We supply clinics that fit lower-leg prostheses, and we have no foot for heavier people who walk slowly and not far.
We need a low-profile carbon fibre prosthetic foot module, size 27-28, that goes inside our existing foot shell.

1. User: 91 to 113 kg, carried load included. One version must serve left and right feet.
2. Volume: 2,000 a year.
3. Strength: ISO 10328 level P6, on heel and toe in turn: 1,600 N repeated, 2,500 N proof, 3,750 N and 4,880 N ultimate. It may bend for good at the ultimate loads but must hold.
4. Feel: at a normal step of the heaviest user, the toe's tip gives at least 10 mm and springs back. Softness at the heel comes from a cushion in the shell, which the clinician chooses.
5. Shell: the heel cushion bears on the module from below, centred 42 mm behind the ankle axis. The toe rests on the shell 144 mm ahead of that axis. The heel bearing lies 34 mm higher than the toe bearing. There is room for 60 mm behind the axis, 180 mm ahead of it and 75 mm of width.
6. Leg side: a male pyramid for standard four-screw receivers, 16.5 mm across its top and 12 mm high, with four flanks leaning in 15 degrees towards the base, on a dome of 25 mm radius. Its axis is the ankle axis of item 5.
7. Height: at most 75 mm from the toe's underside to the top of the pyramid.
8. Mass: at most 400 g without shell, sock and cushion.
9. Environment: daily wear in sweat, rain and wet shoes, with no upkeep by the wearer.
10. Cost: aim for a works cost of 250 euros or less, tooling included.

## Design

**What a step asks of the foot**

A walking step peaks at about 1.2 times body weight: 1.2 × 9.81 × 113 = 1,330 N, on heel and toe in turn. At the toe that is 1,330 × 0.144 = 190 N·m about the ankle. The highest ultimate load is 3.7 times as large. The toe must therefore be soft at 1,330 N and still hold at 4,880 N, and this conflict sets the layout. The foot is passive, with no drives or cables. Apart from two vent holes, every piece is symmetrical about the foot's long axis, so one version serves both sides.

**A soft leaf with something to lean on**

The simplest toe is a plain leaf, clamped at the ankle and 50.8 mm wide. The toe load acts 130 mm ahead of the clamp. My lay-up bears about 1,300 MPa, so at 4,880 N the leaf needs a section modulus of 4,880 × 130 / 1,300 = 488 mm³, which means 7.6 mm of thickness. At a step its tip then lifts only about 6 mm, and the brief asks for 10.

A 6 mm leaf lifts about 10 mm at the load and 12 mm at the tip, but alone it would see 4,880 × 130 / 305 = 2,080 MPa. So I use the 6 mm leaf and put a stiff keel above it. The keel's hollow underside follows the leaf's arch and bears on it 56 mm ahead of the bolt. The gap there is 1.5 mm. At 1,330 N the leaf rises about 1.4 mm at that place, so it first touches the keel at about a full step, then rolls onto it and stiffens.

Once backed, the leaf bends over the bearing with a lever of 88 mm. At 6 mm thick that gives 4,880 × 88 / 305 = 1,410 MPa, which is too much. Three short extra plies make it 6.6 mm there, and the stress falls to 1,160 MPa. In the outer tape I estimate 1,310 MPa against 1,450, which is close, so samples must confirm the tape's strength. The leaf thins to 5 mm at the toe, where the moment is small, and widens to 67 mm at the ball. A 1 mm urethane rubber pad under the toe keeps the laminate off the shell.

**Heel and keel in one moulding**

A separate heel leaf would need another tool and another layer in the clamp. The shell's cushion already gives the softness, so the heel can be a short, stiff tongue moulded with the keel. It is 4 mm thick. At its root, plain bending gives 4,880 × 8 / 91 = 430 MPa. The curved root and the spread of the load raise this, and I estimate 800 MPa against 1,050 for this lay-up. The cushion must not bear on the tongue's tip alone, because at 4,880 N that would overload the root.

The boss is 10.5 mm thick. Two scoops in the top of the nose save about 4 g. About 8 mm of laminate or more stays under them, against the 7.5 mm left under the metal seat, where the moment is higher.

**One bolt into the pyramid**

An M10 bolt pulls clamp plate, leaf and keel up against the pyramid. At 45 N·m it is set to about 22.5 kN. Under toe load the stack tips about the front rim of the 42 mm dome, 21 mm ahead of the bolt. At proof this asks for 2,500 × 123 / 21 = 14.6 kN, which is less than the preload as set; losses to creep and tightening scatter must still be worked out. At 4,880 N it asks for 28.6 kN, or 490 MPa in the bolt's 58 mm². The pressure really lies somewhat inside the rim, so I estimate 570 MPa.

An M8 would carry 780 MPa on the simple sum, which leaves little for bending below a yield of 940. An M12 would leave under 0.2 mm of wall in the pyramid's neck, whose outside the receiver fixes. With M10 the wall is 1.2 mm at its thinnest.

The laminates shear slightly at each step and bend the bolt where it enters the pyramid. I estimate a swing equal to 63 MPa of pull each way. That is more than a plain class 10.9 thread bears, so the bolt is bought with its thread rolled after heat treatment.

**Seating metal on laminate without cutting the keel in two**

The dome needs a metal seat, and the two M5 side screws need thread. A plain disc thick enough for that thread, 7.5 mm, would leave 3 mm of keel. The leaf pushes the nose up with an estimated 8.3 kN at 4,880 N, and 3 mm would see 8,300 × 35 / 76 = 3,800 MPa.

The insert is therefore a 3 mm flange with two lugs under it, beside the bolt. The 7.5 mm of laminate under the flange sees 610 MPa in plain bending. I estimate 880 MPa at the worst spot, against 1,050.

The flange bears directly on the milled floor. An elastic polyurethane fills the 0.5 mm seam round it and keeps water out, but carries no load.

**Materials and processes at 2,000 a year**

Leaf and keel are carbon/epoxy prepreg, mostly lengthwise tape, cured in heated matched steel tools. I expect the volume to pay for those two tools but not for forging dies, so insert and clamp plate are milled from 7075-T6 bar and anodised, which also insulates them from the carbon.

The pyramid is turned from stainless steel 420, milled on its flanks and hardened to 33 HRC, for a yield of 800 MPa. Titanium would save about 40 g, but its bar costs several times as much, and the mass limit doesn't need it. The cost aim decides for steel. The pad is cut from strip on a steel-rule die. Bolt, washer, screws and dowels are bought.

**Assembly and service**

1. Press two 4 mm dowels through the insert, 3 mm proud, and lay it into the wetted pocket.
2. Put the leaf, with its pad already bonded, and the clamp plate onto the dowels from below.
3. Run in the side screws until the flange bears. They hold the stack together whenever the pyramid is off.
4. Set the pyramid on the dowels and torque the centre bolt to 45 N·m, then the side screws to 4 N·m, all with threadlocker.

The dowels fit the laminates with 0.05 mm of play over a 29 mm pitch, which keeps the toe's tip within about 0.3 mm. The wearer has nothing to adjust.

**Check against the brief**

1. User and sides: both sides met by a symmetrical module; the 113 kg rating rests on item 3, so it isn't met yet.
2. Volume: not shown. The cure time has to allow about 170 of each moulding a month from one tool.
3. Strength: not yet met, by my estimate of the shear between plies; to be tested at every load. The weak spots are:
   - Shear between plies, just ahead of the washer and at the heel's root. I estimate local peaks above the assumed strength in fatigue and at 4,880 N, and close to it at proof, so testing starts there. Before release, the keel must become thicker at the boss and at the heel's root until the peaks stay below that strength, because plies that split under a step could make the wearer fall. This costs height and mass, of which 8.5 mm and about 60 g are free; whether that is enough, for the leaf under the boss too, is still to be calculated. The model doesn't have the thicker keel yet.
   - The pyramid's neck, at an estimated 530 MPa at proof. It yields locally at 4,880 N. Its fatigue, with the thread inside, has yet to be calculated.
   - Flange and clamp plate, which yield locally at the ultimate loads. So does the bolt's surface at 4,880 N, once bending is added.
   - The glue seam, squeezed by an estimated 22% at proof and 54% at 4,880 N. It is good for 25%, so it may tear at the ultimate loads.
4. Toe give: 12 to 13 mm by calculation, against 10. It springs back, as the leaf sees 1,330 × 130 / 305 = 570 MPa of its 1,300. To be tested.
5. Shell: met. The module reaches 54 mm behind the axis, of 60, and 162 mm ahead, of 180, and is 67 mm wide, of 75. The heel's rounded tip is centred 42 mm behind the axis and the pad 144 mm ahead. The heel's underside is 34 mm above the pad's.
6. Receiver: met, to the given sizes: 16.5 mm across, 12 mm high, 15 degrees, 25 mm dome radius.
7. Height: met as drawn, at 66.5 mm against 75.
8. Mass: met by estimate. Adding up the pieces, with the steel pyramid at 90 g, gives about 340 g, against 400. To be weighed.
9. Environment: not yet met, because of the zinc-plated bolt and washer; the rest is to be tested. Sweat soon eats zinc beside carbon, so both need a more lasting coating or a seal before release. There is nothing for the wearer to maintain.
10. Cost: not costed; prices for tools and pieces have to be gathered first. The steel pyramid, the one-piece keel and heel, and metal parts without dies serve it.

design.py (build123d, millimetres) builds the pieces and their assembly, and ends with product, the parts list, where each made piece names the folder of its shop programs. Its other words: bodies: what moves as one, the first standing still; joins: how the copies of a body hold; joints: a tree, each at 0 in the pose drawn; stops: copies that meet at the end of a range; order: each copy with the way it comes from, and how far; show: about six seconds of the product at work; stands: false if it is held, hung or bolted down; mounted: what a wall, door or bench holds; flexes: a piece that bends as the hinge; part_of: the larger machine; limbs: a latch, tab or flap that bends as part of its piece; carries: the load of its use; yearly: how many are made in a year; spec: the ratings, loads, sizes and flows of such a product; tools: tool points with their payload.

FILE: design.py
"""Low-profile composite prosthetic foot module, size 27-28, for users of 91 to 113 kg.

Every piece is placed in the foot's frame: X toward the toe, Y to the left, Z up the
centre bolt, zero on the bolt's axis under the toe spring.
"""
from math import asin, atan, cos, degrees, hypot, radians, sin, sqrt, tan

from build123d import *


WIDTH = 50.8                # spring, keel and clamp plate, at the clamp
DRAFT = 1                   # of the keel's sides

# Fasteners
BOLT_D, BOLT_PITCH, BOLT_HEAD, BOLT_KEY = 10, 1.5, 16, 8
BOLT_L, BOLT_TURN = 40, 20  # set with threadlocker at 45 N m for 22.5 kN
# The laminates shear at every step and bend the bolt where it enters the pyramid, so it is bought as a fatigue bolt
BOLT_CLASS = "class 10.9, thread rolled after heat treatment"
SCREW_D, SCREW_PITCH, SCREW_HEAD, SCREW_KEY = 5, 0.8, 8.5, 4
SCREW_L = 22                # ends inside the insert; set with threadlocker at 4 N m
SCREW_Y = 16.5
SCREW_KNURLS, KNURL_R, KNURL_DEPTH = 36, 0.7, 0.06
BOLT_HOLE, SCREW_HOLE = 11, 5.5
WASHER_D, WASHER_BORE, WASHER_T, WASHER_EDGE = 22, 10.5, 2, 0.5
SCREW_ROW = [(0, SCREW_Y), (0, -SCREW_Y)]

# Two ISO 2338 m6 dowels, pressed through the insert, locate and clock keel, spring, clamp plate and pyramid.
# They stand behind the bolt, where the spring is hardly bent
DOWEL_D, DOWEL_L, DOWEL_END = 4, 22, 0.4
DOWEL_X, DOWEL_Y = -7.5, 14.5
DOWEL_PROUD = 3             # above the insert
DOWEL_PRESS, DOWEL_SLIP, DOWEL_FREE = 3.98, 4.05, 4.1       # reamed in the insert, reamed in the laminates, drilled blind
DOWEL_ROOM = 0.5            # beyond each end
DOWEL_ROW = [(DOWEL_X, DOWEL_Y), (DOWEL_X, -DOWEL_Y)]
CLEARANCE_HOLES = [((0, 0), BOLT_HOLE), *((place, SCREW_HOLE) for place in SCREW_ROW)]
LAMINATE_HOLES = [*CLEARANCE_HOLES, *((place, DOWEL_SLIP) for place in DOWEL_ROW)]

# Spring and keel are laminates of carbon/epoxy prepreg, cured under pressure in matched steel tools.
# A ply is woven cloth or one-way tape, at an angle to the foot's length
LAMINATE, PLY_T = "carbon/epoxy laminate", 0.2
CLOTH, BIAS, TAPE = ("weave", 0), ("weave", 45), ("tape", 0)
# From each face inward. Most tape lies just under the face cloth, where it takes the bending: 106 GPa, and 1300 MPa until the tape has its 1450
SPRING_PLIES = [CLOTH, *5 * [TAPE], CLOTH, *3 * [TAPE], CLOTH, BIAS, TAPE, TAPE, BIAS, TAPE, TAPE]
# Repeated from each face inward: 92 GPa and 1050 MPa. Two rounds make the heel tongue, and the pocket's floor lies in bias cloth
KEEL_PLIES = [CLOTH, *3 * [TAPE], BIAS, BIAS, *3 * [TAPE], CLOTH]

# Clamp plate
CLAMP_L, CLAMP_T, CLAMP_CORNER = 30, 6.5, 3
CHANNEL_W, CHANNEL_DEPTH = 23, 3.5
LAND_BEVEL = 0.5            # all round the two lands
CLAMP_RELIEF = 1.5          # rounds the edges that the spring bends over
EDGE_BREAK = 0.3

# Toe spring: a flat root, an arch, a straight ramp, the ball's rocker and a flat toe
SPRING_T, TOE_T, SPRING_EDGE = 6, 5, 1.2
RAMP_T = 6.6                # three short plies in the core thicken the leaf where it bends over the keel's nose
ROOT_X = 13                 # the arch begins
ARCH_R = 98                 # of its top
RAMP_ANGLE, ROCKER_R, SOLE_DROP = 24, 85, 27
WAIST_X, FLARE_X = 71, 98   # the flare begins, and turns from hollow to round
BALL_X, BALL_W, TOE_X = 119, 67, 162

# Toe pad
PAD_T = 1
PAD_W, PAD_FRONT_X, PAD_REAR_X = 55, 159, 128
PAD_HOLLOW_R, PAD_HORN_R = 33, 2.5

# Keel
KEEL_T, KEEL_EDGE = 10.5, 1.2
KEEL_TOP = SPRING_T + KEEL_T
NOSE_X, NOSE_CORNER = 64, 10
BACKUP_R, BACKUP_ANGLE = 115, 22        # the hollow underside that the spring rolls onto
LEAD_OUT_R = 60             # then it curves away, which keeps the nose's edge off the spring
CROWN_X, CROWN_R = 28, 66   # the top falls toward the nose
SCOOP_X, SCOOP_Y, SCOOP_W = 30.5, 9.8, 13
SCOOP_DEPTH, SCOOP_RUNOUT, SCOOP_DRAFT, SCOOP_FILLET = 3.8, 2.5, 8, 1
BOSS_R, BOSS_DRAFT, BOSS_FILLET = 32.5, 8, 1.5
HEEL_X, HEEL_T, HEEL_TIP_R, HEEL_ANGLE, HEEL_BLEND = -54, 4, 12.5, 24.5, 20

# Keel insert: a thin flange that the dome stands on, and two lugs under it for the side screws and the dowels.
# The keel runs on unbroken under the flange and carries its nose and heel alone; the lugs lie by the bolt, where it is bent least
INSERT_D, INSERT_FLATS = 53, 46.5
INSERT_T, FLANGE_T = 7.5, 3                     # over the lugs, and the flange alone
LUG_W, LUG_FILLET, INSERT_LEAD = 10, 0.5, 0.5
LUGS = list(zip(SCREW_ROW, DOWEL_ROW))
NOTCH_W, NOTCH_DEPTH, NOTCH_X = 3, 1.5, 20      # at front and rear
VENT_R, VENT_ANGLE, VENT_D, VENT_SINK = 20.7, 30, 4, 6.5      # two holes that let air and glue out
PILOT_D, PILOT_H, PILOT_PLAY = 16, 2.5, 0.1     # centres the pyramid in the flange
INSERT_Z = KEEL_TOP - INSERT_T

# The insert's pocket and the lugs' sockets are milled into the cured keel. The insert is laid in wet with an elastic glue
# (one-part marine polyurethane, 40 Shore A, good for 25% of movement), and the screws draw its flange down until it bears on
# the floor. The glue keeps water from between aluminium and carbon and carries no load
SEAM = 0.5                  # round the flange, full of glue; it gives as the keel bends
POCKET_CORNER, POCKET_FILLET = 5, 1
SOCKET_PLAY, SOCKET_ROOM = 0.25, 0.5            # beside and under each lug
POCKET_Z, SOCKET_Z = KEEL_TOP - FLANGE_T, INSERT_Z - SOCKET_ROOM

# Male pyramid of the modular prosthetic system, for any four-screw receiver
DOME_D, DOME_R, RIM_H, DOME_H = 42, 25, 2, 10
PYRAMID_AF, PYRAMID_H, FLANK_ANGLE, FLANK_LAND, FLANK_FILLET = 16.5, 12, 15, 0.8, 3
HEAD_D, HEAD_CHAMFER, NECK_ANGLE, NECK_FILLET = 21.2, 0.6, 20, 4
PYRAMID_HRC = 33            # hardened and tempered to a yield of 800 MPa
DOME_CENTRE = RIM_H - sqrt(DOME_R**2 - (DOME_D / 2)**2)
DOME_TOP_R = sqrt(DOME_R**2 - (DOME_H - DOME_CENTRE)**2)
DOWEL_Z = KEEL_TOP + DOWEL_PROUD - DOWEL_L      # the dowels' lower ends, in the clamp plate

# Use. The shell, its sock and its heel insert are fitted by the clinician and are not part of the module.
# Heel and toe are each worked out for a step, and for the fatigue, proof and two ultimate loads of ISO 10328 level P6,
# with no help from the glue. Stresses in MPa:
#   load, N                     1330    1600    2500    3750    4880    limit
#   toe's lift, mm                13      15      21      29      36    the spring rolls onto the keel from about 1300 N on
#   spring's outer tape          610     630     770    1020    1310    1450
#   keel under the flange        130     160     340     620     880    1050
#   heel tongue                  220     260     410     610     800    1050
#   centre bolt's pull alone     420     430     450     500     570    940, from 390 as set
#   seam squeezed, %               6       9      22      39      54    25 for good; it never shuts
# The pyramid's neck bears 530 MPa at proof. It, the flange and the clamp plate yield a little at the ultimate loads, and hold.
# Level P6 isn't met yet: shear between plies, which the table leaves out, has estimated peaks above the assumed strength
# in fatigue and at 4880 N, just ahead of the washer and at the heel's root. Before release the keel must become thicker
# at the boss and at the heel's root; this model doesn't have that yet
USER_KG = 113
STEP_N = round(1.2 * 9.81 * USER_KG, -1)        # the peak of a walking step, on heel and toe in turn
TOE_LIFT = 25.4             # at the tip, under about 3200 N
HEEL_BEND = 2               # the tongue alone; the shell's insert gives the rest of 3 to 8 mm
HEEL_ROOT_X = -BOSS_R - BOSS_FILLET

RUN_ON = 15                 # side profiles run on past the ends of their pieces


def sole_line(share):
    """The spring's side profile, run on past both ends: share 0 is its underside, 1 its top."""
    lift, toe, ramp = share * SPRING_T, share * TOE_T - SOLE_DROP, radians(RAMP_ANGLE)
    arch, rocker = ARCH_R - (1 - share) * (SPRING_T + (RAMP_T - SPRING_T) / (1 - cos(ramp))), ROCKER_R + lift
    straight = (lift - toe - (arch + rocker) * (1 - cos(ramp))) / sin(ramp)
    with BuildLine() as line:
        root = Line((-CLAMP_L / 2 - RUN_ON, lift), (ROOT_X, lift))
        down = JernArc(root @ 1, (1, 0), arch, -RAMP_ANGLE)
        slope = PolarLine(down @ 1, straight, -RAMP_ANGLE)
        ball = JernArc(slope @ 1, slope % 1, rocker, RAMP_ANGLE)
        Line(ball @ 1, (TOE_X + RUN_ON, toe))
    return line.wire()


def fall(x, start, radius):
    """How far an arc that is level at start has dropped at x."""
    return radius - sqrt(radius**2 - (x - start)**2)


def creases(part):
    """The edges at which two faces meet at an angle."""
    def is_crease(edge):
        a, b = (f for f in part.faces() if any(edge.is_same(e) for e in f.edges()))
        return a.normal_at(edge @ 0.5).get_angle(b.normal_at(edge @ 0.5)) > 20
    return part.edges().filter_by(is_crease)


def level_edges(part, z, inner=False):
    """The outer edges of the flat faces at height z, or those round what stands on them or is sunk into them."""
    faces = part.faces().filter_by(Plane.XY).filter_by_position(Axis.Z, z - 0.01, z + 0.01)
    return [edge for face in faces for wire in (face.inner_wires() if inner else [face.outer_wire()]) for edge in wire.edges()]


def toe_spring_moulding():
    """The spring as it leaves its tool: side profile, plan outline, rounded edges."""
    flare_y = (WIDTH + (BALL_W - WIDTH) * (FLARE_X - WAIST_X) / (BALL_X - WAIST_X)) / 2
    with BuildPart() as spring:
        with BuildSketch(Plane.XZ):
            with BuildLine():
                under, over = sole_line(0), sole_line(1)
                add([under, over])
                Line(under @ 0, over @ 0)
                Line(under @ 1, over @ 1)
            make_face()
        extrude(amount=BALL_W, both=True)
        with BuildSketch() as plan:
            with BuildLine():
                side = Line((-CLAMP_L / 2, WIDTH / 2), (WAIST_X, WIDTH / 2))
                hollow = TangentArc(side @ 1, (FLARE_X, flare_y), tangent=(1, 0))
                TangentArc(hollow @ 1, (BALL_X, BALL_W / 2), tangent=hollow % 1)
                mirror(about=Plane.XZ)
                EllipticalCenterArc((BALL_X, 0), TOE_X - BALL_X, BALL_W / 2, start_angle=-90, arc_size=180)
                Line(side @ 0, (-CLAMP_L / 2, -WIDTH / 2))
            make_face()
            fillet(plan.vertices().group_by(Axis.X)[0], CLAMP_CORNER)
        extrude(amount=2 * SOLE_DROP, both=True, mode=Mode.INTERSECT)
        fillet(creases(spring.part), SPRING_EDGE)
    return spring.part


def make_toe_spring():
    with BuildPart() as spring:
        add(toe_spring_moulding())
        for (x, y), d in LAMINATE_HOLES:
            with Locations((x, y, SPRING_T)):
                CounterSinkHole(d / 2, d / 2 + EDGE_BREAK, counter_sink_angle=90)
    return spring.part


def toe_pad_outline():
    with BuildSketch() as crescent:
        with Locations((BALL_X, 0)):
            Ellipse(PAD_FRONT_X - BALL_X, PAD_W / 2)
        with Locations((PAD_REAR_X - PAD_HOLLOW_R, 0)):
            Circle(PAD_HOLLOW_R, mode=Mode.SUBTRACT)
        fillet(crescent.vertices().group_by(Axis.X)[0], PAD_HORN_R)
    return crescent.sketch


def make_toe_pad():
    with BuildPart() as pad:
        extrude(toe_pad_outline(), amount=PAD_T, dir=(0, 0, 1))
    return pad.part


def insert_outline(gap=0):
    with BuildSketch() as outline:
        Circle(INSERT_D / 2 + gap)
        Rectangle(2 * INSERT_D, INSERT_FLATS + 2 * gap, mode=Mode.INTERSECT)
    return outline.sketch


def lug_outlines(gap=0):
    """Each lug runs from its side screw to its dowel."""
    with BuildSketch() as lugs:
        for screw, dowel in LUGS:
            SlotArc(Edge.make_line(screw, dowel), LUG_W + 2 * gap)
    return lugs.sketch


def keel_under_line(lift):
    """The keel's side profile, lift above its underside, run on past both ends."""
    with BuildLine() as line:
        flat = Line((HEEL_X - RUN_ON, SPRING_T + lift), (ROOT_X, SPRING_T + lift))
        backup = JernArc(flat @ 1, (1, 0), BACKUP_R + lift, -BACKUP_ANGLE)
        JernArc(backup @ 1, backup % 1, LEAD_OUT_R - lift, BACKUP_ANGLE)
    return line.wire()


def keel_top_line():
    """The side profile of the keel's boss and ribs, run on past both ends."""
    end = NOSE_X + SCOOP_W / 2
    with BuildLine() as line:
        flat = Line((HEEL_X - RUN_ON, KEEL_TOP), (CROWN_X, KEEL_TOP))
        TangentArc(flat @ 1, (end, KEEL_TOP - fall(end, CROWN_X, CROWN_R)), tangent=(1, 0))
    return line.wire()


def scoop_line():
    """The side profile of the scoops' floors, run on past the nose."""
    end = NOSE_X + SCOOP_W / 2
    rear, front = KEEL_TOP - SCOOP_DEPTH, KEEL_TOP - fall(NOSE_X, CROWN_X, CROWN_R) - SCOOP_RUNOUT
    floor_r = ((NOSE_X - CROWN_X)**2 + (rear - front)**2) / (2 * (rear - front))
    with BuildLine() as line:
        TangentArc((CROWN_X, rear), (end, rear - fall(end, CROWN_X, floor_r)), tangent=(1, 0))
    return line.wire()


def scoop(y):
    """The room of one of the two scoops that leave three ribs on the keel's nose."""
    floor, lid = scoop_line(), KEEL_TOP + 1
    rear, end = (floor @ 0).Y, (floor @ 1).X
    with BuildPart() as room:
        with BuildSketch(Plane.XY.offset(lid)):
            with Locations(((SCOOP_X + end + SCOOP_W) / 2, y)):
                SlotOverall(end + SCOOP_W - SCOOP_X, SCOOP_W)
        extrude(amount=-2 * KEEL_T)
        draft(room.faces().filter_by(lambda f: abs(f.normal_at().Z) < 0.5), Plane.XY.offset(KEEL_TOP), -SCOOP_DRAFT)
        with BuildSketch(Plane.XZ):
            with BuildLine():
                add(floor)
                Polyline(floor @ 1, (end, lid), (CROWN_X, lid), floor @ 0)
            make_face()
        extrude(amount=WIDTH, both=True, mode=Mode.INTERSECT)
        fillet([e for e in creases(room.part) if (e @ 0.5).Z < rear and (e @ 0.5).X < NOSE_X], SCOOP_FILLET)
    return room.part


def keel_moulding():
    """The keel as it leaves its tool: heel tongue, solid round boss and ribbed nose in one."""
    heel_top = SPRING_T + HEEL_T
    apex = HEEL_X + HEEL_TIP_R - HEEL_TIP_R / sin(radians(HEEL_ANGLE))
    shoulder = apex + WIDTH / 2 / tan(radians(HEEL_ANGLE))
    with BuildPart() as keel:
        # The plan outline, with draft
        with BuildSketch(Plane.XY.offset(-KEEL_T)) as plan:
            Polygon((apex, 0), (shoulder, -WIDTH / 2), (NOSE_X, -WIDTH / 2), (NOSE_X, WIDTH / 2), (shoulder, WIDTH / 2), align=None)
            fillet(plan.vertices().group_by(Axis.X)[0], HEEL_TIP_R)
            fillet(plan.vertices().filter_by_position(Axis.X, shoulder - 1, shoulder + 1), HEEL_BLEND)
            fillet(plan.vertices().group_by(Axis.X)[-1], NOSE_CORNER)
        extrude(amount=2 * KEEL_TOP)
        draft(keel.faces().filter_by(lambda f: abs(f.normal_at().Z) < 0.5), Plane.XY.offset(SPRING_T + KEEL_EDGE), DRAFT)
        # The side profile
        with BuildSketch(Plane.XZ):
            with BuildLine():
                under, over = keel_under_line(0), keel_top_line()
                add([under, over])
                Line(under @ 0, over @ 0)
                Line(under @ 1, over @ 1)
            make_face()
        extrude(amount=WIDTH, both=True, mode=Mode.INTERSECT)
        # The step from the round boss down to the heel tongue
        with BuildSketch(Plane.YZ) as step:
            lean = KEEL_T * tan(radians(BOSS_DRAFT))
            Polygon((BOSS_R, heel_top), (-2 * HEEL_X, heel_top), (-2 * HEEL_X, heel_top + KEEL_T), (BOSS_R - lean, heel_top + KEEL_T), align=None)
            fillet(step.vertices().group_by(Axis.Y)[0].sort_by(Axis.X)[0], BOSS_FILLET)
        revolve(axis=Axis.Z, revolution_arc=180, mode=Mode.SUBTRACT)
        add([scoop(SCOOP_Y), scoop(-SCOOP_Y)], mode=Mode.SUBTRACT)
        fillet(creases(keel.part), KEEL_EDGE)
    return keel.part


def make_keel():
    with BuildPart() as keel:
        add(keel_moulding())
        # The flange's pocket
        with BuildSketch(Plane.XY.offset(POCKET_Z)) as pocket:
            add(insert_outline(SEAM))
            fillet(pocket.vertices().filter_by(lambda v: abs(v.Y) > 1), POCKET_CORNER)
        extrude(amount=FLANGE_T, mode=Mode.SUBTRACT)
        fillet(level_edges(keel.part, POCKET_Z), POCKET_FILLET)
        # The lugs' sockets, with a lead-in that clears their roots
        extrude(Plane.XY.offset(SOCKET_Z) * lug_outlines(SOCKET_PLAY), amount=INSERT_T, dir=(0, 0, 1), mode=Mode.SUBTRACT)
        fillet(level_edges(keel.part, SOCKET_Z), POCKET_FILLET)
        chamfer(level_edges(keel.part, POCKET_Z, inner=True), LUG_FILLET)
        for (x, y), d in LAMINATE_HOLES:
            with Locations((x, y, SOCKET_Z if y else POCKET_Z)):
                CounterSinkHole(d / 2, d / 2 + EDGE_BREAK, counter_sink_angle=90)
    return keel.part


def make_keel_insert():
    """Stands on its lugs, on z = 0."""
    under = INSERT_T - FLANGE_T
    with BuildPart() as insert:
        extrude(Plane.XY.offset(under) * insert_outline(), amount=FLANGE_T, dir=(0, 0, 1))
        chamfer(level_edges(insert.part, under), INSERT_LEAD)
        extrude(lug_outlines(), amount=under, dir=(0, 0, 1))
        chamfer(level_edges(insert.part, 0), INSERT_LEAD)
        fillet(level_edges(insert.part, under, inner=True), LUG_FILLET)
        with BuildSketch(Plane.XY.offset(INSERT_T)):
            with PolarLocations(NOTCH_X + INSERT_D / 4, 2):
                SlotCenterToCenter(INSERT_D / 2, NOTCH_W)
        extrude(amount=-NOTCH_DEPTH, mode=Mode.SUBTRACT)
        with Locations((0, 0, INSERT_T)):
            CounterSinkHole(PILOT_D / 2, PILOT_D / 2 + EDGE_BREAK, counter_sink_angle=90)
            with PolarLocations(VENT_R, 2, VENT_ANGLE):
                CounterSinkHole(VENT_D / 2, VENT_SINK / 2, counter_sink_angle=90)
            with Locations(*SCREW_ROW):
                Hole(SCREW_D / 2)
            with Locations(*DOWEL_ROW):
                CounterSinkHole(DOWEL_PRESS / 2, DOWEL_PRESS / 2 + EDGE_BREAK, counter_sink_angle=90)
    return insert.part


def neck_profile():
    """The turned half section of the pyramid, before its flanks are milled; the dome's base is z = 0."""
    top, head = DOME_H + PYRAMID_H, HEAD_D / 2
    root = head - (PYRAMID_H - FLANK_LAND) * tan(radians(NECK_ANGLE))
    pilot = (PILOT_D - PILOT_PLAY) / 2
    with BuildSketch() as section:
        with BuildLine():
            upper = Polyline((DOME_TOP_R, DOME_H), (root, DOME_H), (head, top - FLANK_LAND), (head - HEAD_CHAMFER, top), (0, top),
                             (0, -PILOT_H), (pilot - EDGE_BREAK, -PILOT_H), (pilot, EDGE_BREAK - PILOT_H), (pilot, 0),
                             (DOME_D / 2, 0), (DOME_D / 2, RIM_H))
            RadiusArc(upper @ 0, upper @ 1, DOME_R)
        make_face()
        fillet(section.vertices().sort_by_distance((root, DOME_H))[0], NECK_FILLET)
    return section.sketch


def flank_room():
    """What is milled away beside one flank."""
    top, half = DOME_H + PYRAMID_H, PYRAMID_AF / 2
    root = half - (PYRAMID_H - FLANK_LAND) * tan(radians(FLANK_ANGLE))
    with BuildSketch() as room:
        Polygon((root, DOME_H), (DOME_D, DOME_H), (DOME_D, top), (half - EDGE_BREAK, top), (half, top - EDGE_BREAK),
                (half, top - FLANK_LAND), align=None)
        fillet(room.vertices().sort_by(Axis.X)[0], FLANK_FILLET)
    return room.sketch


def make_pyramid():
    with BuildPart() as pyramid:
        revolve(Plane.XZ * neck_profile(), Axis.Z)
        for quarter in range(4):
            extrude(Plane.XZ.rotated((0, 0, 90 * quarter)) * flank_room(), amount=DOME_D / 2, both=True, mode=Mode.SUBTRACT)
        Hole(BOLT_D / 2)
        with Locations(Plane.XY.rotated((180, 0, 0))), Locations(*DOWEL_ROW):
            CounterSinkHole(DOWEL_FREE / 2, DOWEL_FREE / 2 + EDGE_BREAK, DOWEL_PROUD + DOWEL_ROOM, 90)
    return pyramid.part


def make_clamp_plate():
    with BuildPart() as plate:
        with BuildSketch():
            RectangleRounded(CLAMP_L, WIDTH, CLAMP_CORNER)
        extrude(amount=-CLAMP_T)
        fillet(plate.edges().group_by(Axis.Z)[-1], CLAMP_RELIEF)
        with Locations((0, 0, -CLAMP_T)):
            Box(2 * CLAMP_L, CHANNEL_W, 2 * CHANNEL_DEPTH, mode=Mode.SUBTRACT)
        chamfer(level_edges(plate.part, -CLAMP_T), LAND_BEVEL)
        for place, d in CLEARANCE_HOLES:
            with Locations(place):
                CounterSinkHole(d / 2, d / 2 + EDGE_BREAK, counter_sink_angle=90)
        with Locations(*DOWEL_ROW):
            CounterSinkHole(DOWEL_FREE / 2, DOWEL_FREE / 2 + EDGE_BREAK, DOWEL_ROOM - DOWEL_Z, 90)
    return plate.part


def make_dowel():
    with BuildPart() as dowel:
        Cylinder(DOWEL_D / 2, DOWEL_L, align=(Align.CENTER, Align.CENTER, Align.MIN))
        chamfer(dowel.edges().filter_by(GeomType.CIRCLE), DOWEL_END)
    return dowel.part


def cap_screw(d, length, head, key, knurls=0):
    """ISO 4762: the head bears on z = 0, the shank points down."""
    with BuildPart() as screw:
        Cylinder(head / 2, d, align=(Align.CENTER, Align.CENTER, Align.MIN))
        chamfer(screw.edges().group_by(Axis.Z)[-1], 0.08 * d)
        Cylinder(d / 2, length, align=(Align.CENTER, Align.CENTER, Align.MAX))
        chamfer(screw.edges().group_by(Axis.Z)[0], 0.12 * d)
        with BuildSketch(Plane.XY.offset(d)):
            RegularPolygon(key / 2, 6, major_radius=False)
        extrude(amount=-0.55 * d, mode=Mode.SUBTRACT)
        with Locations((0, 0, d)):
            Cone(key / 2, 0.65 * key, 0.08 * d, align=(Align.CENTER, Align.CENTER, Align.MAX), mode=Mode.SUBTRACT)
        # The socket's pointed floor, and the cupped end that thread rolling leaves
        with Locations((0, 0, 0.45 * d)):
            Cone(0, key / 2, 0.12 * d, align=(Align.CENTER, Align.CENTER, Align.MAX), mode=Mode.SUBTRACT)
        with Locations((0, 0, -length)):
            Cone(0.3 * d, 0.2 * d, 0.03 * d, align=(Align.CENTER, Align.CENTER, Align.MIN), mode=Mode.SUBTRACT)
        if knurls:
            with BuildSketch():
                with PolarLocations(head / 2 + KNURL_R - KNURL_DEPTH, knurls):
                    Circle(KNURL_R)
            extrude(amount=0.8 * d, mode=Mode.SUBTRACT)
    return screw.part


def make_centre_bolt():
    return cap_screw(BOLT_D, BOLT_L, BOLT_HEAD, BOLT_KEY)


def make_side_screw():
    return cap_screw(SCREW_D, SCREW_L, SCREW_HEAD, SCREW_KEY, SCREW_KNURLS)


def make_washer():
    with BuildPart() as washer:
        Cylinder(WASHER_D / 2, WASHER_T, align=(Align.CENTER, Align.CENTER, Align.MIN))
        fillet(washer.edges().group_by(Axis.Z)[-1], WASHER_EDGE)
        Hole(WASHER_BORE / 2)
    return washer.part


LEAN = degrees(atan((BALL_W - WIDTH) / 2 / (BALL_X + CLAMP_L / 2)))
BOLT_HEIGHT = hypot(BALL_W / 2 * cos(radians(LEAN)), (TOE_X - BALL_X) * sin(radians(LEAN))) - BALL_X * sin(radians(LEAN))
FOOT = Pos(0, 0, BOLT_HEIGHT) * Rot(0, LEAN, 0) * Location(Plane((0, 0, 0), x_dir=(-1, 0, 0), z_dir=(0, 1, 0)))
CHANNEL_Z = CHANNEL_DEPTH - CLAMP_T


def placed(x, y, z):
    return (FOOT * Pos(x, y, z)).position


def way(x, y, z):
    return placed(x, y, z) - placed(0, 0, 0)


UP, DOWN = way(0, 0, 1), way(0, 0, -1)
TOE_PIVOT = sole_line(0.5).closest_points(keel_under_line(0).order_edges()[1] @ 1)[0]      # under the spring's bearing on the nose
TOE_BEND = round(degrees(asin(TOE_LIFT / (TOE_X - TOE_PIVOT.X))), 1)

if __name__ == "__main__":
    side_screw, dowel = make_side_screw(), make_dowel()
    head_down = Rot(180, 0, 0)
    assembly = Compound(children=[
        FOOT * make_keel(),  # Keel-1
        FOOT * Pos(0, 0, INSERT_Z) * make_keel_insert(),  # Keel insert-1
        *[FOOT * Pos(x, y, DOWEL_Z) * dowel for x, y in DOWEL_ROW],  # Dowel
        FOOT * make_toe_spring(),  # Toe spring-1
        FOOT * Pos(0, 0, -SOLE_DROP - PAD_T) * make_toe_pad(),  # Toe pad-1
        FOOT * make_clamp_plate(),  # Clamp plate-1
        *[FOOT * Pos(x, y, -CLAMP_T) * head_down * side_screw for x, y in SCREW_ROW],  # Side screw
        FOOT * Pos(0, 0, KEEL_TOP) * make_pyramid(),  # Pyramid-1
        FOOT * Pos(0, 0, CHANNEL_Z) * head_down * make_washer(),  # Washer-1
        FOOT * Pos(0, 0, CHANNEL_Z - WASHER_T) * head_down * Rot(0, 0, BOLT_TURN) * make_centre_bolt(),  # Centre bolt-1
    ])

product = {
    "name": "Low-profile composite prosthetic foot",
    "yearly": 2000,
    "pieces": {
        "Keel": {"folder": "keel", "material": LAMINATE, "finish": "#292826 plastic"},
        "Toe spring": {"folder": "toe_spring", "material": LAMINATE, "finish": "#151618 plastic"},
        "Keel insert": {"folder": "keel_insert", "material": "aluminium 7075-T6", "finish": "#402f45 anodised aluminium"},
        "Clamp plate": {"folder": "clamp_plate", "material": "aluminium 7075-T6", "finish": "#191a20 anodised aluminium"},
        # The pyramid is hardened, tempered and passivated
        "Pyramid": {"folder": "pyramid", "material": "stainless steel 420", "finish": "#aaa8a0 stainless steel"},
        # The pad is urethane rubber
        "Toe pad": {"folder": "toe_pad", "material": "rubber", "finish": "#222223 rubber"},
        "Dowel": {"bought": f"ISO2338 {DOWEL_D}x{DOWEL_L}", "material": "stainless steel 304", "finish": "stainless steel"},
        "Side screw": {"bought": f"ISO4762 M{SCREW_D}x{SCREW_L}", "material": "stainless steel 304", "finish": "stainless steel"},
        "Washer": {"bought": "plain washer M10, 10.5 x 22 x 2", "material": "steel C45", "finish": "#d9c262 zinc steel"},
        "Centre bolt": {"bought": f"ISO4762 M{BOLT_D}x{BOLT_L} {BOLT_CLASS}", "material": "alloy steel 42CrMo4", "finish": "#d9c262 zinc steel"},
    },
    # The spring's root stays clamped in the ankle; the rest of it bends
    "bodies": {"ankle": ["Keel-1"], "forefoot": ["Toe spring-1", "Toe pad-1"]},
    "joins": [["Dowel-1", "Keel insert-1", "press"], ["Dowel-2", "Keel insert-1", "press"],
              ["Keel insert-1", "Keel-1", "glue"], ["Toe pad-1", "Toe spring-1", "glue"],
              # Threadlocker
              ["Centre bolt-1", "Pyramid-1", "glue"], ["Side screw-1", "Keel insert-1", "glue"], ["Side screw-2", "Keel insert-1", "glue"]],
    # The foot is passive: the walker's weight bends it, and it has no drives, cables or boards.
    # The spring's arch opens until it lies on the keel, and the forefoot then bends up over the keel's nose.
    "joints": [{"name": "toe", "type": "hinge", "on": "ankle", "moves": "forefoot", "flexes": "Toe spring-1",
                "at": placed(TOE_PIVOT.X, 0, TOE_PIVOT.Y), "axis": way(0, -1, 0), "range": [0, TOE_BEND]}],
    # The keel's nose backs the leaf's arch from half of its stroke on; ahead of the nose the leaf bears the ultimate load alone
    "stops": [{"joint": "toe", "at": TOE_BEND, "between": ["Toe spring-1", "Keel-1"]}],
    # The heel tongue is a stiff leaf that the walker's weight bends along its length
    "limbs": [{"name": "heel", "of": "Keel-1", "box": [[HEEL_X - 1, -WIDTH, 0], [HEEL_ROOT_X, WIDTH, KEEL_TOP]],
               "at": placed(HEEL_ROOT_X, 0, SPRING_T + HEEL_T / 2), "axis": way(0, 1, 0), "range": [0, HEEL_BEND]}],
    "order": [
        {"put": ["Keel-1"]},
        {"group": "insert", "steps": [{"put": ["Keel insert-1"]}, {"put": ["Dowel-1", "Dowel-2"], "from": UP, "travel": DOWEL_L + 5}]},
        {"put": ["@insert"], "from": UP, "travel": DOWEL_L + 5},
        {"group": "spring", "steps": [{"put": ["Toe spring-1"]}, {"put": ["Toe pad-1"], "from": DOWN, "travel": 20}]},
        {"put": ["@spring"], "from": DOWN, "travel": 30},
        {"put": ["Clamp plate-1"], "from": DOWN, "travel": 30},
        {"put": ["Side screw-1", "Side screw-2"], "from": DOWN, "travel": 40},
        {"put": ["Pyramid-1"], "from": UP, "travel": 20},
        {"group": "bolt", "steps": [{"put": ["Centre bolt-1"]}, {"put": ["Washer-1"], "from": UP, "travel": BOLT_L + 5}]},
        {"put": ["@bolt"], "from": DOWN, "travel": BOLT_L + 5},
    ],
    "show": 2 * [
        {"move": {"heel": HEEL_BEND}, "seconds": 0.5},
        {"move": {"heel": 0, "toe": TOE_BEND / 3}, "seconds": 0.7},
        {"move": {"toe": TOE_BEND}, "seconds": 1.1},
        {"move": {"toe": 0}, "seconds": 0.7},
    ],
    # In use it hangs from the pylon's receiver, in which it is aligned 7 degrees each way.
    "stands": False, "part_of": "leg prosthesis", "mounted": ["Pyramid-1"],
    "tools": [{"on": "Pyramid-1", "at": placed(0, 0, KEEL_TOP + DOME_H + PYRAMID_H), "payload_kg": USER_KG}],
    "carries": [{"on": [copy], "newtons": STEP_N, "way": UP} for copy in ("Toe pad-1", "Keel-1")],
    "spec": {
        "grams": 340,
        "loads": [{"on": "Keel-1", "newtons": STEP_N, "way": UP, "at": placed(HEEL_X + HEEL_TIP_R, 0, SPRING_T)},
                  {"on": "Toe spring-1", "newtons": STEP_N, "way": UP, "at": placed((PAD_REAR_X + PAD_FRONT_X) / 2, 0, -SOLE_DROP)}],
    },
}
